**Hand-over after the visit to the stroke clinic**

They want a pneumatic hand rehabilitation glove: a soft powered glove that closes and opens a paralysed hand over and over. This order is for the right hand, size XL (hand length 200 to 220 mm), 20,000 a year.

**What it must do**
- Close all five digits to a fist and pull them open again. Total bend from straight: about 180° for index, middle and ring finger, 150° for the little finger, 90° for the thumb. Open to closed within 3 s.
- From open to half closed, a relaxed hand needs about 2.5 N at each fingertip.
- Help the wearer to hold a full cup of 0.25 kg.
- Let the therapist rest any digit by hand while the others train.
- Go onto a hand that is stiff and half clenched, with one helper.
- Last a year at 300 closings a day.

**Limits**
- At most 250 g on the hand.
- Nothing over the fingers higher than 26 mm above the cloth. Neighbouring fingers lie as close as 23 mm, centre to centre, at the knuckles. The wrist is about 65 mm wide.
- No electrics on the hand.

**What it connects to**
The clinic keeps its pump unit. That has one air line, 1.2 m long, ending in a bayonet socket of 7.6 mm bore. It gives +1 bar to close (1.3 bar at most), -0.6 bar to open, and 8 L/min. It controls by pressure and time and needs no signal from the glove.

**Who makes it**
An injection moulder with a sewing room. They can't blow-mould rubbery materials. A soft hollow moulding comes off its core only if no part of it has to stretch by more than half.

**Design reasoning**

**What one air line has to do**

The same line must push the fingers closed and pull them open, so each digit needs an actuator that works under pressure and under vacuum. A fabric bladder or a fibre-wrapped bending tube closes a finger well, but goes slack under vacuum. A bellows does both: pressure lengthens it, and vacuum packs its folds.

I lay a bellows along the back of each digit and clip it to a strip that keeps its length. The bellows grows, the strip doesn't, and the chain curls. Rigid links with pins would have to line up with the wearer's joints. A strip that bends in every gap between clips needs no such alignment, and has no bearings.

Clips stand 20 mm apart. Index, middle and ring finger get seven bellows sections, thumb and little finger five. The first section of each digit lies still on the back of the hand, on the index the first two. That leaves 5 bending sections on the index, 6 each on middle and ring, and 4 each on little finger and thumb.

**Bore, lever and stroke**

Fingers 23 mm apart limit the width. The strip is 20.5 mm wide and the folds are 19.5 mm over their crests, with necks of 13.4 mm. The mean bore of 15.85 mm has 197 mm², so 1 bar gives 19.7 N. On thumb, index and little finger the bellows' axis lies 12.35 mm above the middle of the strip: 19.7 N × 12.35 mm = 0.24 N m in a straight section. Folds and strip take back about 4.3 N mm per degree, which leaves 0.16 N m at 20° a section. Vacuum gives 0.06 N/mm² × 197 mm² × 12.35 mm = 0.15 N m.

The height limit would allow a higher axis and more torque. But the little finger's sections bend by up to 43°, and each must then grow by 12.35 mm × 0.75 rad = 9.3 mm over folds that are 12 mm long at rest. With 3 mm more lever that becomes 11.5 mm, and the stiffer pull costs force where there is least to spare. So thumb, index and little finger stay at 22.8 mm overall height.

Middle and ring finger are longer, and that axis gives too little force at their tips. Theirs lies 3 mm higher, 15.35 mm above the middle of the strip, and they stand 25.8 mm high. Their folds take back more, 4.3 × (15.35 / 12.35)² = 6.6 N mm per degree, which leaves 0.17 N m at 20° a section.

**A bellows in short pieces**

One blown bellows per digit would be the obvious part, but this shop can't blow-mould an elastomer. So I mould short sections in styrenic TPE of 90 Shore A with a 0.6 mm wall, each with four folds. The core's ribs are 18.3 mm and the neck's bore 12.2 mm, a stretch of 50%, exactly at the limit; a first shot must prove it. Each section but the last, which is closed, ends in a spigot, welded 4 mm deep into the next mouth. The laps lie under the clips, where nothing flexes.

The strip is TPU of 90 Shore A, 1.3 mm thick. At 1.3 bar it carries 26 N over 20.5 × 1.3 mm, about 1 MPa. A full-length strip would save welds; I divide it at the clips, so that three kinds of link make both lengths of digit, with a second root link for the higher axis. From the second link on, each web runs on under the socket behind, dovetailed and lap-welded, so no weld ends where the web bends.

A glove has 31 bellows sections and 31 links, with 26 welded laps in each set. That is the price of these choices. At 20,000 gloves a year it means 1.04 million laps, for which jigs and hours have yet to be worked out.

**Holding the thrust at both ends**

The collars between sections are ABS saddles, 16 mm wide and 8 mm long, and 3 mm taller on middle and ring finger. They clip over the necks, snap into the strip's sockets, and keep the bellows from buckling sideways. I estimate buckling at about 2 bar, to be tested.

The end pieces carry the thrust, which acts 13 mm above the cloth, or 16 mm on middle and ring finger, and tips them. At the fingertip, the cap's toe is pressed down while two heels push up under the socket's roof. At the root, the thrust lifts the block's front edge. There the block hooks under a lip 2.5 mm long and 2.3 mm thick, and is rocked down over a small barb behind. Its 2.4 mm floor sees an estimated 13 MPa at 1 bar and 17 MPa at 1.3 bar. That is well under the yield of ABS but close to its fatigue limit, so it has to be cycled.

On middle and ring finger the thrust's lever over the middle of that floor grows from 10.5 to 13.3 mm, by 27%, and 2.4 mm would see about 16.5 MPa at 1 bar. The floor is 2.8 mm thick there, (2.8 / 2.4)² = 1.36 times as strong, so its stress is no higher than on the others. The lip keeps its thickness and carries about a quarter more, so it has to be cycled too.

Root blocks and caps are open at both sides, so two mould halves meet in the window and slides core the remaining holes.

**Resting single digits**

Five hoses to the pump would allow separate control, but there is one line. An ABS distributor at the cuff splits it five ways, and each branch has a bought quarter-turn valve. Shutting one traps that digit's air.

Four valves snap into a row 19 mm apart on a case of 74 × 35 × 15 mm. A fifth would make the case 93 mm wide on a 65 mm wrist, so the thumb's valve sits in its tube, in a small shell of its own. At 74 mm the case is still 9 mm wider than the wrist, which stays open: handles and pitch must shrink, or the clinic agree to it. The handles are 26 mm long, more than the pitch. One wing is therefore high and the other low, and shut neighbours lap with 0.6 mm between them.

Branch tubes are soft polyurethane, 6.5 × 4 mm, pushed over barbs; the supply hose is 8 × 5 mm with a tie at each end. There are no cables.

**Cloth for a clenched hand**

The glove is 2 mm nylon-faced neoprene; only the pads of thumb and fingers have a rubber skin outside, for grip, and the nylon inside. The palm is sewn to the back on the thumb's side only, and a flap on the little finger's side closes over it with hook tape, so the cuff opens wide. Two straps take up slack. Under the fingers only the tips are enclosed. Flat panels are cut on steel-rule dies; the back of the hand, the pads of all five digits and the back of the thumb's tip are stretched over lasts. The backs of the digits are short panels, some repeated, which adds seams.

**Order of building, and repair**

The strips are welded flat and sewn on while the backs lie open; then come palm, flap, straps and pads. Each bellows is welded on a mandrel, given its root block and inlet barb, and leak-tested before it meets the cloth. Tip caps go in first, then the actuator, then the collars snap down. The case goes on by hook tape, with the thumb's valve already on its tube; then come the fingers' valves and the tubes to the digits.

The fingers' valves and the tubes to the digits can be changed from outside; for the supply hose or the thumb's tube at the case, three screws open it. Changing an actuator is a workshop job, since its block has no release tab.

**Check against the brief**

- *Fingertip force, 2.5 N:* met at 1 bar on thumb and little finger, with 0.244 N m / 0.068 m = 3.6 N straight and about 3 N at half curl. It isn't shown on index, middle and ring finger, where the sums leave nothing over and the stiffness is an estimate. The tips of middle and ring finger are 108 mm from the first bend. The low axis would give them 0.244 N m / 0.108 m = 2.3 N straight, falling to about 2.1 N early in the curl. The higher one gives 19.7 N × 15.35 mm / 108 mm = 2.8 N straight, and about 2.5 N early in the curl. That leaves them as little to spare as the index, so the pull of all three has to be measured at 1 bar. If it falls short, their folds must be softer.
- *Fist:* the sections have the travel, 200° on the index, 204° on middle and ring, 172° on the little finger and 100° on the thumb. Force fades at the end, where the folds are stretched far and grow stiffer: I estimate 0.07 N m at 34° a section and next to none at 43°. With the higher axis, the folds of middle and ring finger grow by 15.35 mm × 0.59 rad = 9.1 mm at 34°, about as much as the little finger's at 43°, so next to none is left there too. To be tested, the four fingers first.
- *Cup of 0.25 kg:* to be tested. If friction is 0.5, thumb and fingers must press from each side with 2.5 N / (2 × 0.5) = 2.5 N. The thumb has about 3 N at half curl (0.19 N m / 0.062 m), so there is little to spare, and less for thin objects in a tight fist. The drink may be hot, so the pads of thumb and fingers have a rubber skin in place of bare nylon, which would slip sooner. Its friction on a wet cup has to be measured.
- *Opening:* 0.15 N m at -0.6 bar, and 0.18 N m where the axis rises, to be tested on stiff hands. Past straight, vacuum bends the digits back until their joints or the packed folds stop it, by up to 8° a section, 40° on the index. That hazard stays open: the strip needs a stop, which isn't in the model yet.
- *3 s:* the bellows hold about 100 mL and grow by 46 mL. From vacuum to 1 bar that takes 2 × 146 - 0.4 × 100 = 252 mL of free air, or 1.9 s at 8 L/min. Hose volume and losses come on top; to be tested.
- *250 g:* 177 g is the design figure, which meets the limit; to be weighed.
- *26 mm height:* met where the axis stays low, 22.8 mm. Where it rises, the folds stand 25.8 mm high at rest and may swell or bow outward under pressure, so they have to be measured at 1.3 bar. Past 26 mm, the axis must come down.
- *Finger spacing:* met, strips of 20.5 mm within 23 mm. On the open hand the tightest place is behind the knuckles, where the root blocks of index and middle finger pass with about 1 mm between them. In the fist the high folds of middle and ring finger lean together until they almost touch; whether they rub has to be tested.
- *Resting a digit, no electrics:* met, by a hand valve for each digit and air alone.
- *Bayonet socket:* the plug is 7.4 mm with one O-ring, and enters the 7.6 mm bore. Whether its lugs, 10 mm across, lock isn't shown: the clinic must give the size of the slots.
- *Hand size and putting on:* to be tested on stiff, half-clenched XL hands, with one helper. The back of a finger lengthens as it bends and the strip doesn't, so the finger has to slide in its stall.
- *A year at 300 closings a day:* to be tested, about 110,000 cycles. The outer folds stretch by an estimated 35% at 43°, and they are the likeliest to fail; the root blocks' floors come next.

design.py (build123d, millimetres) builds the pieces and their assembly, and ends with product, the parts list, where each made piece names the folder of its shop programs. Its other words: bodies: what moves as one, the first standing still; joins: how the copies of a body hold; joints: a tree, each at 0 in the pose drawn; stops: copies that meet at the end of a range; cables: drawn only; order: each copy with the way it comes from, and how far; show: about six seconds of the product at work; stands: false if it is held, hung or bolted down; slings: cloth or cord fast to two bodies; yearly: how many are made in a year; spec: the ratings, loads, sizes and flows of such a product; drives: what moves each axis; tools: tool points with their payload. Part 1 of 2:

FILE: design.py
"""Pneumatic hand rehabilitation glove, right hand, for a hand 200 to 220 long (size XL).

Five bellows lie on the backs of the digits, each clipped by collars to a strip that keeps its length. Pressure
lengthens the bellows and curls the digit; vacuum pulls it straight, and bends it back as far as the wearer's joints
or the packed folds let it. The pump unit has a case and an air line of its own: the glove ends at the plug for that line.

Hand frame: x toward the fingertips, y toward the thumb, z out of the back of the hand.
"""

import functools
import itertools
import math

from build123d import *



# Bellows: styrenic TPE of 90 Shore A (about 23 MPa, 600% at break). Between its collars a section squirms at 2 bar, twice the working pressure.
# Unworn, it comes to rest at about 43 degrees, or 34 with the higher axis, with its outer folds strained by 35%.
PITCH = 20
FOLD = 3
FOLDS = 4
ROOT_FOLD = 3.75  # the root section's folds lie wider apart
CREST_D = 19.5
CREST_R = 1.1
GROOVE_R = 0.4
NECK_D = 13.4
BELLOWS_WALL = 0.6
TIP_WALL = 1  # keeps the blind end round under vacuum
MOUTH_LENGTH = 7
ROOT_MOUTH = 9
SPIGOT_LAP = 4
SPIGOT_TIGHT = 0.4  # on the diameter, in the mouth that it is welded into: the mouth may keep 3% of its stretch
BEAD = 0.6  # on both ends, behind the walls of root block and tip cap
INLET_WALL = 0.8
INLET_CONE = 3
DOME_R = 4
AXIS_HEIGHT = 13  # over the fabric
LIFT = 3  # the axis lies so much higher on middle and ring finger, whose tips are farthest from the first bend
WORKING_BAR = 1
PEAK_BAR = 1.3
HALF_CURL = 20  # degrees a section
BACK_BEND = 8  # degrees a section, at which the folds pack under vacuum with the low axis
SECTION_RATE = 4.3  # N mm for each degree that folds and strip are bent with the low axis

# Collar, tip cap and root block
COLLAR_LENGTH = PITCH - FOLDS * FOLD
COLLAR_WIDTH = 16
COLLAR_HEIGHT = 21.5
COLLAR_CROWN = 9
COLLAR_SHOULDER = 5
COLLAR_WALL = 1.2
COLLAR_WEB = 1.2
COLLAR_THROAT = 12.2
HOOK = 0.8
HOOK_HEIGHT = 1.6
HOOK_RAKE = 0.3  # a collar's hook rises so much toward its tip, and the socket's roof with it
CAP_LENGTH = 10
CAP_WALL = 1.9
CAP_NOSE_R = 3.5
CAP_HEEL = (2.5, 4.5, 1.6)  # length, width and thickness of the two that lie under the socket's roof
HEEL_R = 0.8
CAP_TOE = 6  # width of the hook under the socket's front wall
CAP_TILT = 18  # degrees at which it goes into its socket
BLOCK_LENGTH = 19
BLOCK_WIDTH = 18
BLOCK_HEIGHT = 21.5
BLOCK_WALL = 1.7
BLOCK_SOLE = 2.4  # it carries the thrust's moment past the cleat's hole, at 13 MPa under working pressure
TALL_SOLE = 2.8  # under the higher axis, for no more stress
BLOCK_R = 2.4
BLOCK_WINDOW_R = 1.5
BLOCK_RING_D = 16  # round the rear port
BLOCK_RING = 1
DRAFT = 1
SHUT_OFF = 4  # degrees at which a mould's halves shut on each other
LEAD_IN = 0.4
PLAY = 0.1  # where one of the two is soft
HARD_PLAY = 0.2  # between two rigid mouldings

# Strip: TPU of 90 Shore A
STRIP_WIDTH = 20.5
STRIP_THICK = 1.3
STRIP_TAIL = 5
SOCKET_HEIGHT = 4.4
SOCKET_WALL = 1.3
SOCKET_LAP = 0.7  # the plate between a collar's legs, to which the next link is welded
LEG_ROOM = 1  # between that plate and each leg, which swings in while its hook passes the roof
TIP_SOCKET_WALL = 2.3  # in front, where the cap thrusts
TIP_FLOOR = 1
GATE_HOLE = 2.5  # in the middle of that floor, for the stub of the cap's gate
DOVETAIL = (7, 10, 6)  # width at its root and at its end, and length
ANCHOR_WIDTH = 13
CLEAT_SIZE = (7, 9)
CLEAT_R = 2.5
CLEAT_BACK = 9  # from the root block's front to its middle
CLEAT_LIP = (2.5, 2.3)  # length and thickness
CLEAT_PLAY = 0.4  # the cleat is so much shorter than the block's hole
CLEAT_RELIEF = 0.6  # at its foot in front, for the lower edge of that hole while the block is tilted
CLEAT_RAMP = 1.5  # how far the ramp of the barb behind runs onto the cleat's top
CLEAT_BARB = (0.3, 0.5)  # the room under that barb, and its thickness at the tip

# Tubes of soft polyurethane, and their barbs
TUBE_D = 6.5
TUBE_BORE = 4
HOSE_D = 8
HOSE_BORE = 5
BARB_CRESTS = {TUBE_BORE: 1, HOSE_BORE: 2}
BARB_STEM = 3.3
BARB_RAMP = 3.2
BARB_GRIP = 0.4  # of the crest, a side, over the tube's bore
AIRWAY = 2.4
WRAP_D = 11  # the cloth sleeve on the hose
WRAP_LENGTH = 27

# Valve: a bought two-way airline valve with barbs for tube of 4 bore; the snap that keeps its plug in is left undrawn
BARREL_D = 9
BARREL_TOP = 7.5
BARREL_FOOT = -5
TAPER_D = 5.6  # at the airway
TAPER = 2  # degrees a side
STOP_WIDTH = 2
STOP_DEPTH = 1.2
VALVE_TURN = 90
HUB_D = 10
HUB_HOLE = 5.6
HUB_FOOT = 7.9
HUB_HEIGHT = 5.6
HANDLE_LENGTH = 26
HANDLE_WIDTH = 3.6
WING_HEIGHT = 2.5  # the rear wing is high on the hub and the front wing low, so that shut neighbours lap over each other
VALVE_PITCH = 19
SHELL_SIZE = (19, 15, 14.5)  # round the thumb's valve
SHELL_WALL = 1.2

# Manifold
CASE_LENGTH = 35
CASE_WIDTH = 74
CASE_HEIGHT = 15
CASE_R = 7.5
CASE_FRONT_R = 3
CASE_BROW = 2  # the ledge between the valves
CRADLE_WALL = 1.4
CRADLE_HEIGHT = 3
CRADLE_MOUTH = 7.4
CASE_WALL = 1.5
CASE_FLOOR = 1.2
CASE_LEDGE = 0.4
COVER_THICK = 1.8
COVER_RIM = 1.8
GATE_ROOM = 0.3  # at the ends of the cover, for the stub of its gate
PLATE_THICK = 0.5
PORT_HEIGHT = 7.5
PORT_PLAY = 0.4
FINGER_PORTS = [(1.5 - k) * VALVE_PITCH for k in range(4)]
THUMB_PORT = 13
HOSE_PORT = -25
VALVE_AHEAD = (CASE_LENGTH + BARREL_D) / 2 + 0.5
SCREWS = [(10, VALVE_PITCH), (10, -VALVE_PITCH), (-11.5, 0)]
SCREW_D = 2.2
SCREW_LENGTH = 9.5
SCREW_SEAT = 2.2
PILOT_D = 1.85  # at its mouth
BOSS_D = 4.8
GALLERY_X = -2
GALLERY_SIZE = 8
GALLERY_LENGTH = 66
GALLERY_WALL = 1.3
LID_THICK = 1.4
LID_TONGUE = 0.8
DIRECTOR = 0.35  # height of the ridge that melts in the weld
RIB = 1.1
RIB_REACH = 5
TIE_WIDTH = 2.5
TIE_THICK = 1
TIE_HEAD = 4.5
TIE_SQUEEZE = 0.3

# Hose plug
PLUG_GRIP = 12
PLUG_NOSE = 11
PLUG_D = 7.4  # for a socket of 7.6 bore, which squeezes the O-ring by a fifth
PLUG_LUG = 2
PLUG_SEAL = 7.5  # from the flange
PLUG_FLANGE_D = 13
PLUG_BORE = 2.8
ORING_BORE = 5
ORING_CORD = 1.5

# Fabric: nylon-faced neoprene, butted and zigzag-stitched, so with no seam allowance; the pads have a rubber skin outside
CLOTH = 2
HOOK_TAPE = 0.8
HOOK_GAP = 0.6  # between the two cloths once the hooks have sunk into the loops
BINDING = 0.7
BINDING_WIDTH = 5
WRIST_X = 10
KNUCKLE_X = 105
PALM_X = 62
FLAP_MIDDLE = 37
SEAM_Z = -8
PALM_Z = -22
THUMB_HOLE_Y = 57
PALM_END_Y = -19  # the palm's free edge, under the flap
PALM_R = 12
# The wrap's last: sections of the hand at x, from the little finger's side over to the thumb's
BACK_ROWS = {
    4: [(-32.5, -8), (-31, 2.5), (-24, 12.5), (-8.5, 17.5), (8.5, 17.5), (20, 14), (27, 8), (30, 0.5), (31, -8)],
    30: [(-39, -8), (-37, 2), (-27, 12.5), (-8, 17.5), (14, 18), (28.5, 15.5), (39.5, 11.5), (46.2, 6.1), (50, -8)],
    55: [(-45, -8), (-42.5, 2.5), (-31, 11), (-8.5, 17), (14.5, 18), (32, 15), (46, 9), (58.5, -1), (61, -8)],
    80: [(-49, -8), (-46, 0.5), (-35.5, 8), (-10.5, 15.5), (14.5, 18), (35.5, 14.5), (49, 9), (60.5, 0), (63, -8)],
    108: [(-52.5, -8), (-50, -2), (-41, 4.5), (-13.5, 13.5), (14.5, 18), (40, 14), (51, 9), (59.5, 0.5), (62, -8)],
}
# Stalls: half the flat under the strip, how far the seam lies under the back, the pad's straight side and inner radius
FINGER_STALL = (13, 0, 8, 11)
THUMB_STALL = (8, 4, 6, 12)
STALL_PAST_CAP = 7
STALL_MOUTH = 16
WEB_DROOP = {"index": 12, "ring": 24}  # degrees at which the web falls from the middle finger's back to each neighbour's
CROTCH = 8  # past the middle finger's third collar
CROTCH_R = 3
PANEL_FLAT = 10
PANEL_R = 6
THENAR_R = 10
THENAR_CONE = 9
THENAR_WRAP = 120
THENAR_BACK = 17
PATCH_SIZE = (24, 16)
THREAD_D = 0.8
STITCH = 2.5
ZIGZAG = 1.6  # wide
PIPING_D = 2.5
BOX_STITCH = (14, 9)

# Digits: the foot of the first collar; spread, dip and lean; bellows sections; how many of them lie still on the
# back of the hand; full curl; how far the wearer's finger turns the strip's bends askew, in the strip's own plane
DIGITS = {
    "thumb": ((51.5, 61.5, -1.5), 31.5, 18, 54, 5, 1, 100, 0),
    "index": ((86.5, 37.5, 16.3), 10, 1, 12, 7, 2, 200, -7),
    "middle": ((101, 14.5, 20), 0, 0, 0, 7, 1, 204, 0),
    "ring": ((98.5, -12.5, 16.3), -5.5, 3.5, -11, 7, 1, 204, 5),
    "little": ((95, -39, 8), -10.5, 6.5, -24, 5, 1, 172, 12),
}
FINGERS = ["index", "middle", "ring", "little"]
TALL = ["middle", "ring"]  # the digits with the higher axis
MANIFOLD = Pos(2.5, -2.5, 22.8) * Rot(0, 0, 5)
THUMB_VALVE = Pos(-14, 44, 18) * Rot(0, 0, 10) * Rot(-60, 0, 0)
HOSE_PLUG = Pos(-62, -37, 29.5) * Rot(0, 0, 190)  # it couples to the pump unit's air line, which is 1.2 m long
WORN = Pos(0, 0, 68.6) * Rot(90, 0, 0)

ROOT_FACE = -COLLAR_LENGTH / 2 - FOLDS * ROOT_FOLD
INLET = ROOT_FACE - ROOT_MOUTH
CAP_FACE = PITCH - COLLAR_LENGTH / 2
SOCKET_END = COLLAR_LENGTH / 2 + SOCKET_WALL
LAP_END = (COLLAR_LENGTH + PLAY) / 2
CLEAT_X = ROOT_FACE - CLEAT_BACK
STALL_LENGTH = CAP_FACE + CAP_LENGTH + STALL_PAST_CAP


def station(digit, k=0):
    """The frame at the foot of a digit's collar k: x along the digit, z out of the glove."""
    foot, spread, dip, lean, *_ = DIGITS[digit]
    return Pos(foot) * Rot(0, 0, spread) * Rot(0, dip, 0) * Rot(-lean, 0, 0) * Pos(k * PITCH, 0, 0)


def axis_height(digit):
    """The height of a digit's bellows axis over the fabric."""
    return AXIS_HEIGHT + (LIFT if digit in TALL else 0)


def point(frame, x=0, y=0, z=0):
    return (frame * Pos(x, y, z)).position


def way(frame, x=0, y=0, z=0):
    return point(frame, x, y, z) - frame.position


# ---------------------------------------------------------------- bellows


def folds(start, fold, inset):
    """The outline of a section's folds from x = start, each that long, as arcs and flanks; inset gives the inner face."""
    crest_y, groove_y = CREST_D / 2 - CREST_R, NECK_D / 2 + GROOVE_R
    rise = crest_y - groove_y
    flank = math.atan2(rise, fold / 2) + math.asin((CREST_R + GROOVE_R) / math.hypot(rise, fold / 2))
    crest, groove = CREST_R - inset, GROOVE_R + inset

    def on_groove(x, angle):
        return x + groove * math.sin(angle), groove_y - groove * math.cos(angle)

    def on_crest(x, angle):
        return x + crest * math.sin(angle), crest_y + crest * math.cos(angle)

    with BuildLine() as run:
        for k in range(FOLDS):
            a, b, c = (start + fold * (k + part) for part in (0, 0.5, 1))
            ThreePointArc(on_groove(a, 0), on_groove(a, flank / 2), on_groove(a, flank))
            Line(on_groove(a, flank), on_crest(b, -flank))
            ThreePointArc(on_crest(b, -flank), on_crest(b, 0), on_crest(b, flank))
            Line(on_crest(b, flank), on_groove(c, -flank))
            ThreePointArc(on_groove(c, -flank), on_groove(c, -flank / 2), on_groove(c, 0))
    return run.line


def barb_length(bore):
    return BARB_STEM + BARB_CRESTS[bore] * BARB_RAMP


def barb_outline(bore):
    """(x, r) of a barb for a tube of that bore, from its root to its tip; each crest has a square edge behind it."""
    stem, crest = bore / 2 + 0.1, bore / 2 + BARB_GRIP
    edges = [(BARB_STEM + k * BARB_RAMP, r) for k in range(BARB_CRESTS[bore]) for r in (stem, crest)]
    return [(0, stem), *edges, (barb_length(bore), bore / 2 - 0.1)]


def bellows_body(kind, inset=0, past=0):
    """A section as a solid about x, with the collar behind it at x = 0 (the root section: the collar ahead of it).

    It has a mouth at the rear, and a spigot or the blind end in front. inset gives the room inside it; past lengthens its open ends.
    """
    neck = NECK_D / 2 - inset
    start, fold, length = (ROOT_FACE, ROOT_FOLD, ROOT_MOUTH) if kind == "root" else (COLLAR_LENGTH / 2, FOLD, MOUTH_LENGTH)
    mouth, end = start - length - past, start + FOLDS * fold
    rear_bead, front_bead = start - BLOCK_WALL - PLAY, end + CAP_WALL + PLAY
    rear = [(rear_bead - 3, neck), (rear_bead - 0.5, neck + BEAD), (rear_bead - 0.1, neck + BEAD), (rear_bead, neck)] if kind == "root" and not inset else []
    with BuildPart() as body:
        with BuildSketch():
            with BuildLine():
                Polyline((mouth, 0), (mouth, neck), *rear, (start, neck))
                add(folds(start, fold, inset))
                if kind == "tip":
                    wall = TIP_WALL if inset else 0
                    bulb, blind, dome = NECK_D / 2 - wall, end + CAP_LENGTH - CAP_WALL - 0.5 - wall, DOME_R - wall
                    front = [(end + 1, bulb)] if inset else [(front_bead, neck), (front_bead + 0.1, neck + BEAD), (front_bead + 0.4, neck + BEAD)]
                    Polyline((end, neck), *front, (blind - dome, bulb))
                    RadiusArc((blind - dome, bulb), (blind, bulb - dome), dome)
                    Polyline((blind, bulb - dome), (blind, 0), (mouth, 0))
                else:
                    spigot, shoulder = neck - BELLOWS_WALL + SPIGOT_TIGHT / 2, end + COLLAR_LENGTH - MOUTH_LENGTH
                    tip = shoulder + SPIGOT_LAP
                    nose = [(tip + past, spigot)] if inset else [(tip - 0.8, spigot), (tip, spigot - 0.3)]
                    Polyline((end, neck), (end + 0.3 - inset / 4, neck), (shoulder - inset / 4, spigot), *nose, (nose[-1][0], 0), (mouth, 0))
            make_face()
        revolve(axis=Axis.X)
    return body.part


def bellows(kind):
    with BuildPart() as section:
        add(bellows_body(kind))
        add(bellows_body(kind, BELLOWS_WALL, 1), mode=Mode.SUBTRACT)
    return section.part


def make_root_bellows():
    return bellows("root")


def make_bellows():
    return bellows("middle")


def make_tip_bellows():
    return bellows("tip")


def inlet_room(past=0):
    """The way through the inlet barb, with the draft of its core; past lengthens both ends."""
    cup, throat, slim = NECK_D / 2 - BELLOWS_WALL - INLET_WALL, AIRWAY / 2, math.tan(math.radians(0.6))
    rear, front = -INLET_CONE - barb_length(TUBE_BORE) - past, ROOT_MOUTH + past
    with BuildPart() as room:
        with BuildSketch():
            with BuildLine():
                Polyline((rear, 0), (rear, throat + (rear + INLET_CONE) * slim), (1 - INLET_CONE, throat + slim), (0, cup), (front, cup + front * slim), (front, 0), close=True)
            make_face()
        revolve(axis=Axis.X)
    return room.part


def make_inlet_barb():
    """It goes in through the root block's rear port once the bellows is in the block. Its cup is welded into the mouth, at x = 0, and locks the bead."""
    cup = NECK_D / 2 - BELLOWS_WALL + SPIGOT_TIGHT / 2
    stem = [(-INLET_CONE - x, r) for x, r in barb_outline(TUBE_BORE)[::-1]]
    with BuildPart() as inlet:
        with BuildSketch():
            with BuildLine():
                Polyline((stem[0][0], 0), *stem, (-1, NECK_D / 2 - PLAY), (0, NECK_D / 2 - PLAY), (0, cup), (ROOT_MOUTH - 1.5, cup), (ROOT_MOUTH - 0.5, cup - 0.4),
                         (ROOT_MOUTH - 0.5, 0), close=True)
            make_face()
        revolve(axis=Axis.X)
        add(inlet_room(1), mode=Mode.SUBTRACT)
    return inlet.part


# ---------------------------------------------------------------- collar, tip cap, root block


def crown_outline(lift=0):
    """Half of the faceted top that collars and tip caps share, as (y, z) from the side up to the middle."""
    top = COLLAR_HEIGHT + lift
    return [(COLLAR_WIDTH / 2, top - COLLAR_SHOULDER), (COLLAR_CROWN / 2, top), (0, top)]


def port(d, depth, past=1):
    """A hole with a lead-in, along x into the face at x = 0; past is how far it stands out of that face."""
    with BuildPart() as hole:
        with BuildSketch():
            with BuildLine():
                Polyline((-depth, 0), (-depth, d / 2), (-LEAD_IN, d / 2), (0, d / 2 + LEAD_IN), (past, d / 2 + LEAD_IN), (past, 0), close=True)
            make_face()
        revolve(axis=Axis.X)
    return hole.part


def saddle_outline(inset, foot, lift=0):
    """The collar's crown and sides, drawn in by inset; foot gives the corners below its shoulder."""
    with BuildSketch() as outline:
        with BuildLine():
            Polyline((0, foot[0][1]), *foot, *crown_outline(lift), close=True)
        make_face()
        mirror(about=Plane.YZ)
        fillet(outline.vertices().filter_by(lambda v: v.Y > AXIS_HEIGHT and abs(v.X) > 1), COLLAR_WALL + 0.4)
        if inset:
            offset(amount=-inset)
    return outline.sketch


def make_collar(lift=0):
    """A saddle whose web clips over a neck of the bellows; its legs stand on the socket's floor, and their raked hooks catch behind the lip of its roof."""
    axis = AXIS_HEIGHT + lift
    side, throat, hook, web = COLLAR_WIDTH / 2, COLLAR_THROAT / 2, STRIP_THICK + HOOK_HEIGHT, axis - NECK_D / 2
    with BuildPart() as collar:
        with BuildSketch(Plane.YZ):
            add(saddle_outline(0, [(side - 0.2, STRIP_THICK), (side + HOOK, hook - 0.4), (side + HOOK, hook), (side, hook - HOOK_RAKE)], lift))
            add(saddle_outline(COLLAR_WALL, [(side, -COLLAR_WALL)], lift), mode=Mode.SUBTRACT)
        extrude(amount=COLLAR_LENGTH / 2, both=True, taper=0.6)
        with BuildSketch(Plane.YZ):
            add(saddle_outline(COLLAR_WALL / 2, [(side, web)], lift))
            with Locations((0, axis)):
                Circle(NECK_D / 2, mode=Mode.SUBTRACT)
                Polygon((-throat, 0), (-throat, -3.2), (-side, -7), (side, -7), (throat, -3.2), (throat, 0), align=None, mode=Mode.SUBTRACT)
        extrude(amount=COLLAR_WEB / 2, both=True)
    return collar.part


def cap_port(past=1):
    return Pos(0, 0, AXIS_HEIGHT) * Rot(0, 0, 180) * port(NECK_D, CAP_WALL + 1, past)


def heel_gap(past=1):
    """The room between the tip cap's two heels; past is how far it stands out behind them."""
    with BuildPart() as gap:
        Box(CAP_HEEL[0] + past, COLLAR_WIDTH - 2 * CAP_HEEL[1], AXIS_HEIGHT, align=(Align.MAX, Align.CENTER, Align.MIN))
    return gap.part


def make_tip_cap(lift=0):
    """A frame, open at both sides, round the blind end of the bellows; x = 0 is its rear face.

    It stands on the floor of its socket: the thrust presses its toe on that floor, and its heels up under the socket's roof.
    The hook on its toe snaps under the socket's front wall, and holds it down under vacuum.
    """
    length, _, thick = CAP_HEEL
    top = COLLAR_HEIGHT + lift
    height, hook = top - TIP_FLOOR, TIP_FLOOR + HOOK_HEIGHT
    with BuildPart() as cap:
        with BuildSketch(Plane.XZ) as frame:
            with Locations((0, TIP_FLOOR)):
                Rectangle(CAP_LENGTH, height, align=Align.MIN)
            fillet(frame.vertices().sort_by_distance((CAP_LENGTH, top, 0))[0], CAP_NOSE_R)
            with Locations((0, TIP_FLOOR)):
                Rectangle(length, thick, align=(Align.MAX, Align.MIN))
            fillet(frame.vertices().sort_by_distance((0, TIP_FLOOR + thick, 0))[0], HEEL_R)
        extrude(amount=COLLAR_WIDTH / 2, both=True, taper=0.6)
        add(heel_gap(), mode=Mode.SUBTRACT)
        with BuildSketch(Plane.XZ):
            Polygon((CAP_LENGTH - 1, TIP_FLOOR + 0.1), (CAP_LENGTH - 0.1, TIP_FLOOR + 0.1), (CAP_LENGTH + HOOK, hook - 0.4), (CAP_LENGTH + HOOK, hook), (CAP_LENGTH - 1, hook), align=None)
        extrude(amount=CAP_TOE / 2, both=True)
        with BuildSketch(Plane.XZ) as window:
            with Locations((CAP_WALL, TIP_FLOOR + CAP_WALL)):
                Rectangle(CAP_LENGTH - 2 * CAP_WALL, height - CAP_WALL - COLLAR_WALL, align=Align.MIN)
            fillet(window.vertices().sort_by_distance((CAP_LENGTH, top, 0))[0], CAP_NOSE_R - CAP_WALL)
            fillet(window.vertices().group_by(Axis.Y)[0], 1)
        extrude(amount=COLLAR_WIDTH, both=True, taper=-0.6, mode=Mode.SUBTRACT)
        with BuildSketch(Plane.YZ):
            with BuildLine():
                Polyline((0, -1), (COLLAR_WIDTH / 2, -1), *crown_outline(lift)[:2], (COLLAR_CROWN / 2, top + 1), (0, top + 1), close=True)
            make_face()
            mirror(about=Plane.YZ)
        extrude(amount=2 * CAP_LENGTH, both=True, mode=Mode.INTERSECT)
        add(Pos(0, 0, lift) * cap_port(), mode=Mode.SUBTRACT)
    return cap.part


def block_ports(past=1):
    """The root block's holes: for the bellows' neck in front, and for inlet barb and tube behind."""
    return [Pos(0, 0, AXIS_HEIGHT) * port(NECK_D, BLOCK_WALL + 1, past),
            Pos(-BLOCK_LENGTH - BLOCK_RING, 0, AXIS_HEIGHT) * Rot(0, 0, 180) * port(NECK_D + HARD_PLAY, BLOCK_RING + BLOCK_WALL + 1, past)]


def make_root_block(lift=0, sole=BLOCK_SOLE):
    """A frame, open at both sides, round the inlet; the hole in its floor hooks onto the strip's cleat. x = 0 is its front face."""
    height, floor = BLOCK_HEIGHT + lift, STRIP_THICK + sole
    with BuildPart() as block:
        with BuildSketch(Plane.XZ):
            with Locations((-BLOCK_LENGTH / 2, STRIP_THICK + height / 2)):
                RectangleRounded(BLOCK_LENGTH, height, BLOCK_R)
        extrude(amount=BLOCK_WIDTH / 2, both=True, taper=0.6)
        with BuildSketch(Plane.YZ.offset(-BLOCK_LENGTH - BLOCK_RING)):
            with Locations((0, AXIS_HEIGHT + lift)):
                Circle(BLOCK_RING_D / 2)
        extrude(amount=BLOCK_RING + BLOCK_WALL)
        with BuildSketch(Plane.XZ):
            with Locations((-BLOCK_LENGTH / 2, floor)):
                RectangleRounded(BLOCK_LENGTH - 2 * BLOCK_WALL, height - sole - BLOCK_WALL, BLOCK_WINDOW_R, align=(Align.CENTER, Align.MIN))
        extrude(amount=BLOCK_WIDTH, both=True, taper=-0.6, mode=Mode.SUBTRACT)
        add([Pos(0, 0, lift) * hole for hole in block_ports()], mode=Mode.SUBTRACT)
        extrude(cleat_hole(0), amount=floor + 1, mode=Mode.SUBTRACT)
    return block.part


# ---------------------------------------------------------------- strip


def cleat_hole(z):
    with BuildSketch(Plane.XY.offset(z)) as outline:
        with Locations((-CLEAT_BACK, 0)):
            RectangleRounded(CLEAT_SIZE[0], CLEAT_SIZE[1] + HARD_PLAY, CLEAT_R)
    return outline.sketch


def cleat(sole):
    """The block is hooked nose first under its long lip, which the thrust draws it into, and is then rocked down over the ramp behind.
    Vacuum draws it forward through its play, and fully under the barb at the ramp's foot.
    """
    (length, width), (lip, thick), (room, tip) = CLEAT_SIZE, CLEAT_LIP, CLEAT_BARB
    floor = STRIP_THICK + sole
    front, rear, under = CLEAT_X + length / 2, CLEAT_X - length / 2 + CLEAT_PLAY, floor + PLAY
    top, catch = under + thick, floor + room
    with BuildPart() as part:
        with BuildSketch(Plane.XY.offset(under)):
            with Locations((rear, 0)):
                RectangleRounded(front + lip - rear, width, CLEAT_R, align=(Align.MIN, Align.CENTER))
        extrude(amount=thick)
        for z, relief in ((STRIP_THICK, CLEAT_RELIEF), (under, 0)):
            with BuildSketch(Plane.XY.offset(z)):
                with Locations((rear, 0)):
                    RectangleRounded(front - relief - rear, width, CLEAT_R, align=(Align.MIN, Align.CENTER))
        loft(ruled=True)
        chamfer(part.edges().group_by(Axis.Z)[-1], 2 * LEAD_IN)
        with BuildSketch(Plane.XZ):
            with Locations((rear - HOOK, catch)):
                Rectangle(HOOK + CLEAT_RAMP, top - catch, align=Align.MIN)
        extrude(amount=width / 2 - CLEAT_R, both=True)
        with BuildSketch(Plane.XZ):
            Polygon((rear - HOOK, catch + tip), (rear + CLEAT_RAMP, top), (rear - HOOK, top), align=None)
        extrude(amount=width, both=True, mode=Mode.SUBTRACT)
    return part.part


def socket_span(kind):
    """From where to where a socket runs; x = 0 is the middle of its collar, or at the tip one pitch past the middle of the last collar."""
    if kind == "tip":
        return -COLLAR_LENGTH / 2 - CAP_HEEL[0] - SOCKET_WALL, -COLLAR_LENGTH / 2 + CAP_LENGTH + TIP_SOCKET_WALL
    return -SOCKET_END, SOCKET_END


def socket(kind):
    """A socket without its pockets; it is hollowed where the folds pass over it."""
    rear, front = socket_span(kind)
    with BuildPart() as part:
        with BuildSketch():
            with Locations(((rear + front) / 2, 0)):
                RectangleRounded(front - rear, STRIP_WIDTH, 1)
        extrude(amount=SOCKET_HEIGHT)
        fillet(part.edges().group_by(Axis.Z)[-1], 0.7)
        with BuildSketch(Plane.YZ.offset(rear)):
            with Locations((0, AXIS_HEIGHT)):
                Circle(CREST_D / 2 + HARD_PLAY)
        extrude(amount=(0 if kind == "tip" else front) - rear, mode=Mode.SUBTRACT)
    return part.part


def fork(end):
    """The tail of a link, from under the socket behind it, at x = 0, as far as end; it is forked round that link's dovetail."""
    (root, wide, length), start = DOVETAIL, -COLLAR_LENGTH / 2 - PLAY
    with BuildSketch() as tail:
        with BuildLine():
            Polyline((end, 0), (end, STRIP_WIDTH / 2), (start, STRIP_WIDTH / 2), (start, root / 2), (start + length, wide / 2), (start + length, 0), close=True)
        make_face()
        mirror(about=Plane.XZ)
    return tail.sketch


def socket_pocket(kind):
    """The room under a socket's roof: for the collar's feet and the tail of the next link, or for the tip cap's heels and the hook on its toe."""
    (length, width, thick), face = CAP_HEEL, -COLLAR_LENGTH / 2
    with BuildPart() as pocket:
        if kind == "tip":
            rear, front, roof = face - length - PLAY, face - PLAY / 2, TIP_FLOOR + thick + PLAY
            with BuildSketch(*[Plane.XZ.offset(side * (COLLAR_WIDTH - width) / 2) for side in (1, -1)]):
                Polygon((rear, 0), (front, 0), (front, roof + LEAD_IN), (front - LEAD_IN, roof), (rear, roof), align=None)
            extrude(amount=(width + PLAY) / 2, both=True)
            with BuildSketch():
                with Locations((face + CAP_LENGTH + HOOK / 2, 0)):
                    Rectangle(HOOK + 2 * PLAY, CAP_TOE + PLAY)
            extrude(amount=TIP_FLOOR + HOOK_HEIGHT + PLAY)
            with BuildSketch():
                with Locations((face + CAP_LENGTH / 2, 0)):
                    Circle(GATE_HOLE / 2)
            extrude(amount=TIP_FLOOR)
        else:
            extrude(fork(SOCKET_END + 1), amount=STRIP_THICK)
            plate, side, lip = COLLAR_WIDTH / 2 - COLLAR_WALL - LEG_ROOM, (COLLAR_WIDTH + PLAY) / 2, STRIP_THICK + HOOK_HEIGHT + PLAY
            lean = (lip - STRIP_THICK) * math.tan(math.radians(SHUT_OFF))
            with BuildSketch(Plane.YZ):
                Polygon((plate, STRIP_THICK), (side + HOOK, STRIP_THICK), (side + HOOK, lip + HOOK_RAKE), (side, lip), (plate + lean, lip), align=None)
                mirror(about=Plane.YZ)
            extrude(amount=COLLAR_LENGTH / 2 + PLAY, both=True)
    return pocket.part


def link(kind, sole=BLOCK_SOLE):
    """A web that is sewn to the glove, and the socket for one collar. The web runs on at its full section under the socket behind,
    as that socket's floor, and is dovetailed and lap-welded there. That socket's front wall stands on the web, so the web flexes
    between two walls that are moulded with it, and no weld ends where it bends.

    The root link runs on under the root block instead, and carries its cleat. The tip link's socket has a floor of its own, and is sewn through it.
    """
    rear, front = socket_span(kind)
    tail = rear - STRIP_TAIL if kind == "root" else SOCKET_END - PITCH
    lap_end = Plane.YZ.offset(LAP_END)
    with BuildPart() as part:
        with BuildSketch() as web:
            with Locations(((tail + front) / 2, 0)):
                Rectangle(front - tail, STRIP_WIDTH)
            fillet(web.vertices().group_by(Axis.X)[-1], 1)
            if kind == "root":
                fillet(web.vertices().group_by(Axis.X)[0], 3)
                with Locations((ROOT_FACE - BLOCK_LENGTH + 1, 0)):
                    RectangleRounded(BLOCK_LENGTH - ROOT_FACE, ANCHOR_WIDTH, 1, align=(Align.MIN, Align.CENTER))
            else:
                with Locations((-PITCH, 0)):
                    add(fork(SOCKET_END))
        extrude(amount=STRIP_THICK)
        add(socket(kind))
        add(cleat(sole) if kind == "root" else Pos(-PITCH, 0) * socket("middle").split(lap_end))
        if kind != "tip":
            split(bisect_by=lap_end, keep=Keep.BOTTOM)
        add(socket_pocket(kind), mode=Mode.SUBTRACT)
        length, floor = (CAP_LENGTH, TIP_FLOOR) if kind == "tip" else (COLLAR_LENGTH, STRIP_THICK + SOCKET_LAP)
        with BuildSketch(Plane.XY.offset(floor)):
            with Locations(((length - COLLAR_LENGTH) / 2, 0)):
                Rectangle(length + PLAY, COLLAR_WIDTH + PLAY)
        extrude(amount=SOCKET_HEIGHT, mode=Mode.SUBTRACT)
    return part.part


def make_root_link(sole=BLOCK_SOLE):
    return link("root", sole)


def make_strip_link():
    return link("middle")


def make_tip_link():
    return link("tip")


# ---------------------------------------------------------------- valves, manifold, tubes


def barb(bore, root=1):
    """A solid barb along x from x = 0, with a root that reaches back into what carries it."""
    outline = barb_outline(bore)
    with BuildPart() as part:
        with BuildSketch():
            with BuildLine():
                Polyline((-root, 0), (-root, outline[0][1]), *outline[1:], (barb_length(bore), 0), close=True)
            make_face()
        revolve(axis=Axis.X)
    return part.part


def airway(length, d=AIRWAY):
    """A bore along x from x = 0, opening out by the draft of its core pin."""
    with BuildPart() as pin:
        with BuildSketch(Plane.YZ):
            Circle(d / 2)
        extrude(amount=length, taper=-0.6)
    return pin.part


def taper_r(z):
    return TAPER_D / 2 + z * math.tan(math.radians(TAPER))


def valve_taper(top):
    with BuildPart() as taper:
        with Locations((0, 0, BARREL_FOOT)):
            Cone(taper_r(BARREL_FOOT), taper_r(top), top - BARREL_FOOT, align=(Align.CENTER, Align.CENTER, Align.MIN))
    return taper.part


def make_valve_body():
    """The fixed part of the valve: a barrel with two barbs; a notch in its rim gives the plug a quarter turn."""
    with BuildPart() as body:
        with BuildSketch(Plane.XY.offset(BARREL_FOOT)):
            Circle(BARREL_D / 2)
        extrude(amount=BARREL_TOP - BARREL_FOOT)
        with PolarLocations(BARREL_D / 2, 2):
            add(barb(TUBE_BORE))
        add(valve_taper(BARREL_TOP), mode=Mode.SUBTRACT)
        with PolarLocations(0, 2):
            add(airway(BARREL_D / 2 + barb_length(TUBE_BORE)), mode=Mode.SUBTRACT)
        with BuildSketch(Plane.XY.offset(BARREL_TOP)):
            with Locations((-STOP_WIDTH / 2, -STOP_WIDTH / 2)):
                Rectangle(BARREL_D, BARREL_D, align=Align.MIN)
        extrude(amount=-STOP_DEPTH, mode=Mode.SUBTRACT)
    return body.part


def make_valve_plug():
    """The moving part of the valve, with its handle along the airway."""
    with BuildPart() as plug:
        for z, turn in ((HUB_FOOT, 0), (HUB_FOOT + HUB_HEIGHT - WING_HEIGHT, 180)):
            with BuildSketch(Plane.XY.offset(z).rotated((0, 0, turn))) as wing:
                Circle(HUB_D / 2)
                with Locations((HANDLE_LENGTH / 4, 0)):
                    SlotOverall(HANDLE_LENGTH / 2, HANDLE_WIDTH)
                fillet(wing.vertices().filter_by(lambda v: abs(v.Y) > 1 and abs(v.X) < HUB_D / 2), 2)
            extrude(amount=WING_HEIGHT)
        with BuildSketch(Plane.XY.offset(HUB_FOOT)):
            Circle(HUB_D / 2)
        extrude(amount=HUB_HEIGHT)
        fillet(plug.edges().group_by(Axis.Z)[-1], 0.7)
        add(valve_taper(HUB_FOOT))
        with BuildSketch(Plane.XY.offset(HUB_FOOT)):
            Rectangle(BARREL_D / 2 - 0.3, STOP_WIDTH, align=(Align.MIN, Align.CENTER))
        extrude(amount=BARREL_TOP - STOP_DEPTH + 0.2 - HUB_FOOT)
        with BuildSketch(Plane.XZ):
            with BuildLine():
                top, floor = HUB_FOOT + HUB_HEIGHT, AIRWAY / 2 + 1.5
                Polyline((0, floor), (1.5, floor), (1.6, HUB_FOOT + 0.6), (HUB_HOLE / 2 - 0.1, HUB_FOOT + 1.6), (HUB_HOLE / 2, top), (0, top), close=True)
            make_face()
        revolve(axis=Axis.Z, mode=Mode.SUBTRACT)
        with PolarLocations(0, 2):
            add(airway(BARREL_D / 2), mode=Mode.SUBTRACT)
    return plug.part


def shell_room():
    """The inside of the thumb valve's shell, with the slot for its barrel; both open toward +y."""
    length, width, height = SHELL_SIZE
    with BuildPart() as room:
        with BuildSketch(Plane.XZ.offset(width / 2 - SHELL_WALL)):
            with Locations((0, BARREL_TOP - height / 2)):
                RectangleRounded(length - 2 * SHELL_WALL, height - 2 * SHELL_WALL, 0.8)
        extrude(amount=SHELL_WALL - width, taper=-0.6)
        with BuildSketch(Plane.XY):
            Circle(BARREL_D / 2 + PLAY)
            Rectangle(BARREL_D + 2 * PLAY, width / 2, align=(Align.CENTER, Align.MIN))
        extrude(amount=BARREL_TOP + 1)
    return room.part


def shell_notch(past=1):
    """In the shell's end wall at +x; its throat snaps over the tube."""
    length, width, _ = SHELL_SIZE
    throat = TUBE_D / 2 - 0.4
    with BuildPart() as notch:
        with BuildSketch(Plane.YZ.offset(length / 2 - SHELL_WALL - 1)):
            Circle(TUBE_D / 2)
            Polygon((0, throat), (0, -throat), (2.5, -throat), (width / 2, -TUBE_D / 2 - LEAD_IN), (width / 2, TUBE_D / 2 + LEAD_IN), (2.5, throat), align=None)
        extrude(amount=SHELL_WALL + 1 + past)
    return notch.part


def make_valve_shell():
    """A cup that is clipped over the thumb's valve from the side."""
    length, width, height = SHELL_SIZE
    with BuildPart() as shell:
        with BuildSketch(Plane.XZ.offset(-width / 2)):
            with Locations((0, BARREL_TOP - height / 2)):
                RectangleRounded(length, height, 2)
        extrude(amount=width, taper=0.6)
        fillet(shell.edges().group_by(Axis.Y)[0], 1)
        add(shell_room(), mode=Mode.SUBTRACT)
        add([shell_notch(), mirror(shell_notch(), Plane.YZ, mode=Mode.PRIVATE)], mode=Mode.SUBTRACT)
    return shell.part


def case_corners(inset):
    """The manifold's outline drawn in by inset, as (x, y, radius): round at the rear, nearly square at the valves."""
    x, y = CASE_LENGTH / 2 - inset, CASE_WIDTH / 2 - inset
    rear, front = CASE_R - inset, max(CASE_FRONT_R - inset, 0.5)
    return [(-x, -y, rear), (x, -y, front), (x, y, front), (-x, y, rear)]


def case_outline(inset, z):
    """That outline at height z: the case narrows toward its floor by its draft."""
    with BuildSketch(Plane.XY.offset(z)) as outline:
        add(pattern(case_corners(inset + (CASE_HEIGHT - z) * math.tan(math.radians(DRAFT)))))
    return outline.sketch


def cradles():
    """The brow on the case's front wall, and the four clips in which the valves' barrels snap above their tubes, so that they can't roll."""
    centres, wall = [(VALVE_AHEAD, y) for y in FINGER_PORTS], CASE_LENGTH / 2 - CASE_LEDGE
    outer, mouth = BARREL_D / 2 + CRADLE_WALL, CRADLE_MOUTH / 2
    with BuildPart() as clips:
        with BuildSketch(Plane.XY.offset(CASE_HEIGHT)):
            with Locations(*centres):
                Circle(outer)
        extrude(amount=-CRADLE_HEIGHT)
        with BuildSketch(Plane.XY.offset(CASE_HEIGHT)):
            with Locations((wall, 0)):
                Rectangle(CASE_LEDGE + CASE_BROW, FINGER_PORTS[0] - FINGER_PORTS[-1], align=(Align.MIN, Align.CENTER))
        extrude(amount=-CASE_WALL)
        with BuildSketch(Plane.XY.offset(CASE_HEIGHT)):
            with Locations(*centres):
                Circle(BARREL_D / 2)
                Polygon((0, mouth), (0, -mouth), (3, -mouth), (outer + 1, -outer), (outer + 1, outer), (3, mouth), align=None)
        extrude(amount=-CRADLE_HEIGHT, mode=Mode.SUBTRACT)
    return clips.part


def case_ports(side, past=1):
    """The holes for the tubes in the case's front (1) or rear (-1) wall."""
    tubes = [(y, TUBE_D) for y in FINGER_PORTS] if side > 0 else [(THUMB_PORT, TUBE_D), (HOSE_PORT, HOSE_D)]
    return [Pos(side * CASE_LENGTH / 2, y, PORT_HEIGHT) * Rot(0, 0, 90 - 90 * side) * port(d + 2 * PORT_PLAY, 4, past) for y, d in tubes]


def case_room():
    """The inside of the manifold's base, with its screw bosses and the cradle that takes the hose's pull on the distributor."""
    ledge = CASE_HEIGHT - COVER_THICK - HARD_PLAY
    with BuildPart() as room:
        extrude(case_outline(CASE_WALL, CASE_FLOOR), amount=ledge - CASE_FLOOR, taper=-DRAFT)
        fillet(room.edges().group_by(Axis.Z)[0], 0.6)
        extrude(case_outline(CASE_WALL - CASE_LEDGE, ledge), amount=CASE_HEIGHT - ledge, taper=-DRAFT)
        with BuildSketch(Plane.XY.offset(CASE_FLOOR)):
            with Locations((GALLERY_X, 0)), GridLocations(0, 2 * VALVE_PITCH, 1, 2):
                Rectangle(GALLERY_SIZE + 2 * RIB_REACH, RIB)
        extrude(amount=PORT_HEIGHT - 2 - CASE_FLOOR, taper=0.6, mode=Mode.SUBTRACT)
        with BuildSketch(Plane.XY.offset(CASE_FLOOR)):
            with Locations(*SCREWS):
                Circle(BOSS_D / 2 + CASE_FLOOR)
        extrude(amount=CASE_WALL + SCREW_SEAT - CASE_FLOOR, mode=Mode.SUBTRACT)
        with Locations((GALLERY_X, 0, PORT_HEIGHT)):
            Box(GALLERY_SIZE + HARD_PLAY, 2 * VALVE_PITCH + 2 * RIB, GALLERY_SIZE)
    return room.part


def make_manifold_base():
    with BuildPart() as base:
        extrude(case_outline(0, 0), amount=CASE_HEIGHT, taper=-DRAFT)
        fillet(base.edges().group_by(Axis.Z)[0], 2)
        add(cradles())
        add(case_room(), mode=Mode.SUBTRACT)
        with BuildSketch():
            with Locations(*SCREWS):
                Circle(BOSS_D / 2)
        extrude(amount=SCREW_SEAT, taper=DRAFT, mode=Mode.SUBTRACT)
        with BuildSketch():
            with Locations(*SCREWS):
                Circle(SCREW_D / 2 + 0.2)
        extrude(amount=CASE_WALL + SCREW_SEAT, mode=Mode.SUBTRACT)
        add(case_ports(1) + case_ports(-1), mode=Mode.SUBTRACT)
    return base.part


def make_manifold_cover():
    """It is screwed down on its three bosses, just clear of the ledge and the distributor that back it, and frames the face plate with its rim."""
    ledge, edge = CASE_HEIGHT - COVER_THICK, CASE_WALL - CASE_LEDGE + HARD_PLAY
    with BuildPart() as cover:
        extrude(case_outline(edge, ledge), amount=COVER_THICK)
        Box(CASE_LENGTH, CASE_WIDTH - 2 * (edge + GATE_ROOM), 2 * CASE_HEIGHT + 1, mode=Mode.INTERSECT)
        extrude(case_outline(edge + COVER_RIM, CASE_HEIGHT), amount=-PLATE_THICK, mode=Mode.SUBTRACT)
        with BuildSketch(Plane.XY.offset(ledge)):
            with Locations(*SCREWS):
                Circle(BOSS_D / 2)
        extrude(amount=CASE_WALL + SCREW_SEAT - ledge, taper=0.6)
        with BuildSketch(Plane.XY.offset(CASE_WALL + SCREW_SEAT)):
            with Locations(*SCREWS):
                Circle(PILOT_D / 2)
        extrude(amount=ledge - CASE_WALL - SCREW_SEAT, taper=0.6, mode=Mode.SUBTRACT)
    return cover.part


def plate_corners():
    return case_corners(CASE_WALL - CASE_LEDGE + COVER_RIM + 2 * HARD_PLAY + PLAY)


def make_face_plate():
    with BuildPart() as plate:
        extrude(pattern(plate_corners()), amount=PLATE_THICK)
    return plate.part


def gallery_ports():
    """The distributor's barbs: the frame at the root of each, and the bore of its tube."""
    front = [(Pos(GALLERY_SIZE / 2, y), TUBE_BORE) for y in FINGER_PORTS]
    return front + [(Pos(-GALLERY_SIZE / 2, y) * Rot(0, 0, 180), bore) for y, bore in ((THUMB_PORT, TUBE_BORE), (HOSE_PORT, HOSE_BORE))]


def gallery_outline(inset, z):
    with BuildSketch(Plane.XY.offset(z)) as outline:
        RectangleRounded(GALLERY_SIZE - 2 * inset, GALLERY_LENGTH - 2 * inset, 2.2 - inset)
    return outline.sketch


def gallery_room():
    with BuildPart() as room:
        extrude(gallery_outline(GALLERY_WALL, GALLERY_SIZE / 2), amount=GALLERY_WALL - GALLERY_SIZE, taper=DRAFT)
    return room.part


def gallery_bore(frame, bore, past=0):
    """The way from the trough out through one of its barbs."""
    return frame * Pos(-GALLERY_WALL - 0.5, 0) * airway(GALLERY_WALL + 0.5 + barb_length(bore) + past, bore / 2 + 0.1)


def make_distributor():
    """A trough with one inlet and five outlets; z = 0 is the height of their axes."""
    with BuildPart() as trough:
        extrude(gallery_outline(0, 0), amount=GALLERY_SIZE / 2, both=True, taper=DRAFT)
        for frame, bore in gallery_ports():
            add(frame * barb(bore))
        add(gallery_room(), mode=Mode.SUBTRACT)
        for frame, bore in gallery_ports():
            add(gallery_bore(frame, bore), mode=Mode.SUBTRACT)
    return trough.part


def make_distributor_lid():
    """Its tongue locates it in the trough; the ridge round it is the energy director of the ultrasonic weld, and melts into the trough's rim."""
    with BuildPart() as lid:
        extrude(gallery_outline(PLAY, 0), amount=LID_THICK)
        extrude(gallery_outline(GALLERY_WALL / 2 - 0.25, 0), amount=-DIRECTOR, taper=30)
        extrude(gallery_outline(GALLERY_WALL / 2 + 0.35, 0), amount=-DIRECTOR, taper=-30, mode=Mode.SUBTRACT)
        extrude(gallery_outline(GALLERY_WALL + PLAY, 0), amount=-LID_TONGUE, taper=10)
    return lid.part


def make_screw():
    with BuildPart() as screw:
        with BuildSketch(Plane.XZ):
            with BuildLine():
                Polyline((0, -SCREW_LENGTH), (0.2, -SCREW_LENGTH), (SCREW_D / 2, 1.8 - SCREW_LENGTH), (SCREW_D / 2, 0), (2.1, 0), (2.1, 1.1), (1.4, 1.8), (0, 1.8), close=True)
            make_face()
        revolve(axis=Axis.Z)
    return screw.part


def make_hose_plug():
    """From x = 0: a barb behind, with room for a tie; ahead, a grip between two flanges, and the nose with two bayonet lugs and its O-ring."""
    nose, groove, end = PLUG_D / 2, ORING_BORE / 2 + 0.1, PLUG_GRIP + PLUG_NOSE
    seal, width, flange = PLUG_GRIP + PLUG_SEAL, 1.4 * ORING_CORD, PLUG_FLANGE_D / 2
    with BuildPart() as plug:
        with BuildSketch():
            with BuildLine():
                Polyline((0, 0), (0.1, flange), (1.7, flange), (1.8, nose), (PLUG_GRIP - 1.8, nose), (PLUG_GRIP - 1.7, flange), (PLUG_GRIP - 0.1, flange), (PLUG_GRIP, nose),
                         (seal - width / 2, nose), (seal - width / 2, groove), (seal + width / 2, groove), (seal + width / 2, nose), (end - 0.6, nose), (end, nose - 0.6), (end, 0), close=True)
            make_face()
        revolve(axis=Axis.X)
        add(Rot(0, 0, 180) * barb(HOSE_BORE))
        with Locations((PLUG_GRIP / 2, 0, 0)):
            Box(PLUG_GRIP - 2, PLUG_FLANGE_D - 1, 1.6)
        with Locations((PLUG_GRIP + 1.5 * PLUG_LUG, 0, 0)):
            Box(PLUG_LUG, PLUG_D + 1.3 * PLUG_LUG, PLUG_LUG)
        with Locations(((end - barb_length(HOSE_BORE)) / 2, 0)), PolarLocations(0, 2):
            add(airway((end + barb_length(HOSE_BORE)) / 2, PLUG_BORE), mode=Mode.SUBTRACT)
    return plug.part


def make_o_ring():
    with BuildPart() as ring:
        Torus((ORING_BORE + ORING_CORD) / 2, ORING_CORD / 2)
    return ring.part


def make_hose_tie():
    """A cable tie about x, as drawn tight and cut."""
    bore = HOSE_D / 2 - TIE_SQUEEZE
    with BuildPart() as tie:
        with BuildSketch(Plane.YZ):
            Circle(bore + TIE_THICK)
            Circle(bore, mode=Mode.SUBTRACT)
        extrude(amount=TIE_WIDTH / 2, both=True)
        with Locations((1, HOSE_D / 2, 0)):
            Box(TIE_HEAD, TIE_HEAD - 1, TIE_HEAD, align=(Align.CENTER, Align.MIN, Align.CENTER))
    return tie.part

def tube(start, end, via=(), d=TUBE_D, bore=TUBE_BORE, straight=0):
    """A soft tube between two barbs, each given by the frame at its root, with x along it; it runs on straight past the second for so far."""
    a, b = point(start, barb_length(bore)), point(end, barb_length(bore) + straight)
    with BuildPart() as hose:
        with BuildLine() as path:
            Line(point(start, 0.2), a)
            Spline(a, *via, b, tangents=(way(start, 1), way(end, -1)))
            Line(b, point(end, 0.2))
        with BuildSketch(Plane(point(start, 0.2), z_dir=way(start, 1))):
            Circle(d / 2)
            Circle(bore / 2, mode=Mode.SUBTRACT)
        sweep(path=path.line)
    return hose.part


GALLERY = MANIFOLD * Pos(GALLERY_X, 0, PORT_HEIGHT)
VALVES = {"thumb": THUMB_VALVE, **{finger: MANIFOLD * Pos(VALVE_AHEAD, y, PORT_HEIGHT) for finger, y in zip(FINGERS, FINGER_PORTS)}}
SLEEVE_LENGTH = VALVE_AHEAD - BARREL_D / 2 - GALLERY_X - GALLERY_SIZE / 2


def make_valve_sleeve():
    with BuildPart() as sleeve:
        with BuildSketch(Plane.YZ.offset(0.2)):
            Circle(TUBE_D / 2)
            Circle(TUBE_BORE / 2, mode=Mode.SUBTRACT)
        extrude(amount=SLEEVE_LENGTH - 0.4)
    return sleeve.part


def make_branch_tube(digit):
    return tube(VALVES[digit] * Pos(BARREL_D / 2, 0), station(digit) * Pos(INLET - INLET_CONE, 0, axis_height(digit)) * Rot(0, 0, 180))


def make_thumb_loop():
    turn = [point(GALLERY, *via) for via in ((-18, THUMB_PORT + 0.3, 0), (-33, THUMB_PORT + 1, -4), (-40, THUMB_PORT + 6, -8))]
    return tube(GALLERY * gallery_ports()[4][0], THUMB_VALVE * Rot(0, 0, 180) * Pos(BARREL_D / 2, 0), turn)


def make_supply_hose():
    return tube(GALLERY * gallery_ports()[5][0], HOSE_PLUG * Rot(0, 0, 180), (), HOSE_D, HOSE_BORE, WRAP_LENGTH)


def make_hose_sleeve():
    with BuildPart() as sleeve:
        with BuildSketch(Plane.YZ):
            Circle(WRAP_D / 2)
            Circle(HOSE_D / 2, mode=Mode.SUBTRACT)
        extrude(amount=WRAP_LENGTH)
    return sleeve.part


# ---------------------------------------------------------------- fabric


def pattern(outline):
    """A flat pattern from its corners, (x, y) or (x, y, radius)."""
    with BuildSketch() as flat:
        with BuildLine():
            Polyline(*[corner[:2] for corner in outline], close=True)
        make_face()
        for x, y, *radius in outline:
            if radius:
                fillet(flat.vertices().sort_by_distance((x, y, 0))[0], radius[0])
    return flat.sketch


def allowance(radius, angle):
    return math.radians(abs(angle)) * (radius + CLOTH / 2)


def curled(fold, share=1):
    """A fold is (x, y, heading, inner radius, angle): it begins at x, y, runs along heading, and turns toward the inside.

    Gives the frame in which the cloth lies after that share of it.
    """
    x, y, heading, radius, angle = fold
    pivot = -CLOTH / 2 - math.copysign(radius + CLOTH / 2, angle)
    return Location((x, y, 0), heading) * Pos(0, 0, pivot) * Rot(0, angle * share, 0) * Pos(0, 0, -pivot)


def fold_line(fold, share=0):
    """The frame of a fold in the flat pattern, after that share of it."""
    x, y, heading, radius, angle = fold
    return Location((x, y, 0), heading) * Pos(allowance(radius, angle) * share, 0)


def beyond(run):
    """Where the flat pattern lies once it has passed these folds."""
    frame = Location()
    for fold in run:
        frame = frame * curled(fold) * fold_line(fold, 1).inverse()
    return frame


def width_at(outline, line):
    """From where to where the pattern crosses the y axis of that frame."""
    corners = [point(line.inverse(), *corner[:2]) for corner in outline]
    cuts = [a.Y - a.X * (b.Y - a.Y) / (b.X - a.X) for a, b in zip(corners, corners[1:] + corners[:1]) if (a.X < 0) != (b.X < 0)]
    return min(cuts), max(cuts)


def draped(outline, *runs):
    """A die-cut panel with its outer face on z = 0, laid round the hand by runs of folds that lead away from its flat."""
    flat = pattern(outline)

    def part_of(face, fold, share):
        line = fold_line(fold, share)
        return face.split(Plane(line.position, z_dir=way(line, 1)), Keep.TOP if share else Keep.BOTTOM)

    base = flat.face()
    for run in runs:
        base = part_of(base, run[0], 0)
    with BuildPart() as panel:
        extrude(base, amount=CLOTH, dir=(0, 0, -1))
        for run in runs:
            rest = flat.face()
            for k, fold in enumerate(run):
                here, steps = beyond(run[:k]), max(4, round(abs(fold[4]) / 10))
                spans = [width_at(outline, fold_line(fold, i / steps)) for i in range(steps + 1)]
                cuts = [here * curled(fold, i / steps) * Face(Wire.make_polygon([(0, a, 0), (0, b, 0), (0, b, -CLOTH), (0, a, -CLOTH)])) for i, (a, b) in enumerate(spans)]
                if all(math.dist(span, spans[0]) < 1e-6 for span in spans):
                    turn = here * fold_line(fold) * Pos(0, 0, -CLOTH / 2 - math.copysign(fold[3] + CLOTH / 2, fold[4]))
                    revolve(cuts[0], Axis(turn.position, way(turn, 0, math.copysign(1, fold[4]))), abs(fold[4]))
                else:
                    loft(cuts)
                rest = part_of(rest, fold, 1)
                leaf, there = part_of(rest, run[k + 1], 0) if k + 1 < len(run) else rest, beyond(run[:k + 1])
                extrude(there * leaf, amount=CLOTH, dir=way(there, 0, 0, -1))
    return panel.part


def back_cut(stall):
    """The back of a stall, between its side seams."""
    flat, drop, *_ = stall
    edge = flat + (allowance(drop, 90) + 0.02 if drop else 0)
    return [(0, edge), (PITCH, edge), (PITCH, -edge), (0, -edge)], *[[(0, s * flat, s * 90, drop, 90)] for s in (1, -1) if drop]


def tongue_cut(stall):
    """The flat back of a fingertip."""
    half = stall[0]
    return [(0, half), (STALL_LENGTH, half, half - 0.1), (STALL_LENGTH, -half, half - 0.1), (0, -half)],


def saddle_cut(thumb_side, far_side, droops=(0, 0)):
    """A panel over the back of a finger; each side is its corners from the rear to the front, as (x, reach from the middle), and may droop round the hand's edge."""
    outline = [*thumb_side, *[(x, -y, *r) for x, y, *r in far_side[::-1]]]
    return outline, *[[(0, s * PANEL_FLAT, s * 90, PANEL_R, droop)] for s, droop in zip((1, -1), droops) if droop]


def knuckle_cut(digit, thumb_side, far_side, droops=(0, 0)):
    """The first panel of a finger, which meets the wrap's front edge; each side is its reach at the rear and at the front."""
    frame = station(digit, DIGITS[digit][5] - 1)

    def rear(y):
        return round((KNUCKLE_X - point(frame, 0, y, -CLOTH / 2).X) / way(frame, 1).X, 1)

    return saddle_cut([(rear(thumb_side[0]), thumb_side[0]), (PITCH, thumb_side[1])], [(rear(-far_side[0]), far_side[0]), (PITCH, far_side[1])], droops)


def web_reach(other, x):
    """How far the middle finger's back reaches in the flat, at x from its first collar, to meet the edge of that neighbour's."""
    frame, droop = station("middle").inverse() * station(other), WEB_DROOP[other]
    edge, run = point(frame, 0, -math.copysign(FINGER_STALL[0], frame.position.Y), -CLOTH / 2), way(frame, 1)
    leaf = abs(edge.Y + (x - edge.X) * run.Y / run.X) - PANEL_FLAT - (PANEL_R + CLOTH / 2) * math.sin(math.radians(droop))
    return round(PANEL_FLAT + allowance(PANEL_R, droop) + leaf / math.cos(math.radians(droop)) + PLAY, 1)


def web_cut(k):
    """The middle finger's back ahead of its collar k. It spans the web to both neighbours, from the wrap's front edge to the round crotch."""
    rear, half = max(KNUCKLE_X - station("middle", k).position.X, 0), FINGER_STALL[0]

    def side(other):
        def edge(x):
            return x, web_reach(other, k * PITCH + x)

        if k < 2:
            return [edge(rear), edge(PITCH)]
        horn = edge(CROTCH + CROTCH_R)
        return [edge(rear), horn, (CROTCH, horn[1] - 2, CROTCH_R), (CROTCH, half, CROTCH_R), (PITCH, half)]

    return saddle_cut(*map(side, WEB_DROOP), WEB_DROOP.values())


def through(fold, y, past=1):
    """The two corners of an edge that crosses a fold square, y to the left of where it begins."""
    return [tuple(round(v, 3) for v in point(fold_line(fold, share), x, y))[:2] for share, x in ((0, -past), (1, past))]


def strap_cut(root, folds, edges, end, bow=((), ())):
    """A strap from the corners of its root, over folds that each have a right and a left edge, to the corners of its end.

    bow: more corners of its right and left edge, before the last fold.
    """
    right, left = ([corner for fold, edge in zip(folds, edges) for corner in through(fold, edge[side])] for side in (0, 1))
    right[-2:-2], left[-2:-2] = bow
    return [*root, *right, *end, *left[::-1]], folds


def thenar_cut(start, rear, front, reach):
    """A panel over the thumb's root, from x = start of one cone: short toward the back of the hand, long round the ball of the thumb."""
    ball = (0, round(THUMB_STALL[0] - start * math.tan(math.radians(THENAR_CONE)), 1), 90 - THENAR_CONE, THENAR_R, THENAR_WRAP)
    (near, _), (far, _) = through(ball, -rear), through(ball, -front)
    outline = [near, (*through(ball, -rear, reach[0])[1], 2), through(ball, -front, reach[1])[1], far, (PITCH, far[1] - 2), (PITCH, -THENAR_BACK), (near[0], -THENAR_BACK)]
    return outline, [ball], [(0, -THUMB_STALL[0], -90, THUMB_STALL[1] + 2, 60)]


def palm_cut(rear, front, hole=()):
    """The palm from x = rear to front: flat, then up to the seam on the thumb's side. hole: the corners of its cut-out for the ball of the thumb."""
    fold = (0, -14.8, -124.2, PALM_R, 90)
    slant = math.radians(-fold[2] - 90)

    def edge(x):
        """Where the edge at x leaves the flat, and where it meets the seam."""
        ends = [(0, x / math.cos(slant), -0.5), (1, (x + (PALM_R + CLOTH / 2) * math.sin(slant)) / math.cos(slant), 0.02)]
        return [tuple(round(v, 3) for v in point(fold_line(fold, share), past, along))[:2] for share, along, past in ends]

    return [(rear, -PALM_END_Y), *edge(rear), *edge(front)[::-1], *hole, (hole[-1][0] if hole else front, -PALM_END_Y)], [fold]


PALM = Pos(0, 0, PALM_Z) * Rot(180, 0, 0)
THUMB_HOLE = [(37, -37, 9), (50, -23, 20), (PALM_X, -21)]
FLAP = Pos(0, 0, PALM_Z - HOOK_GAP - CLOTH) * Rot(180, 0, 0)
THUMB_STRAP = Pos(46, 39, 16.7) * Rot(0, 0, 24) * Rot(0, 6.5, 0) * Rot(-22, 0, 0)
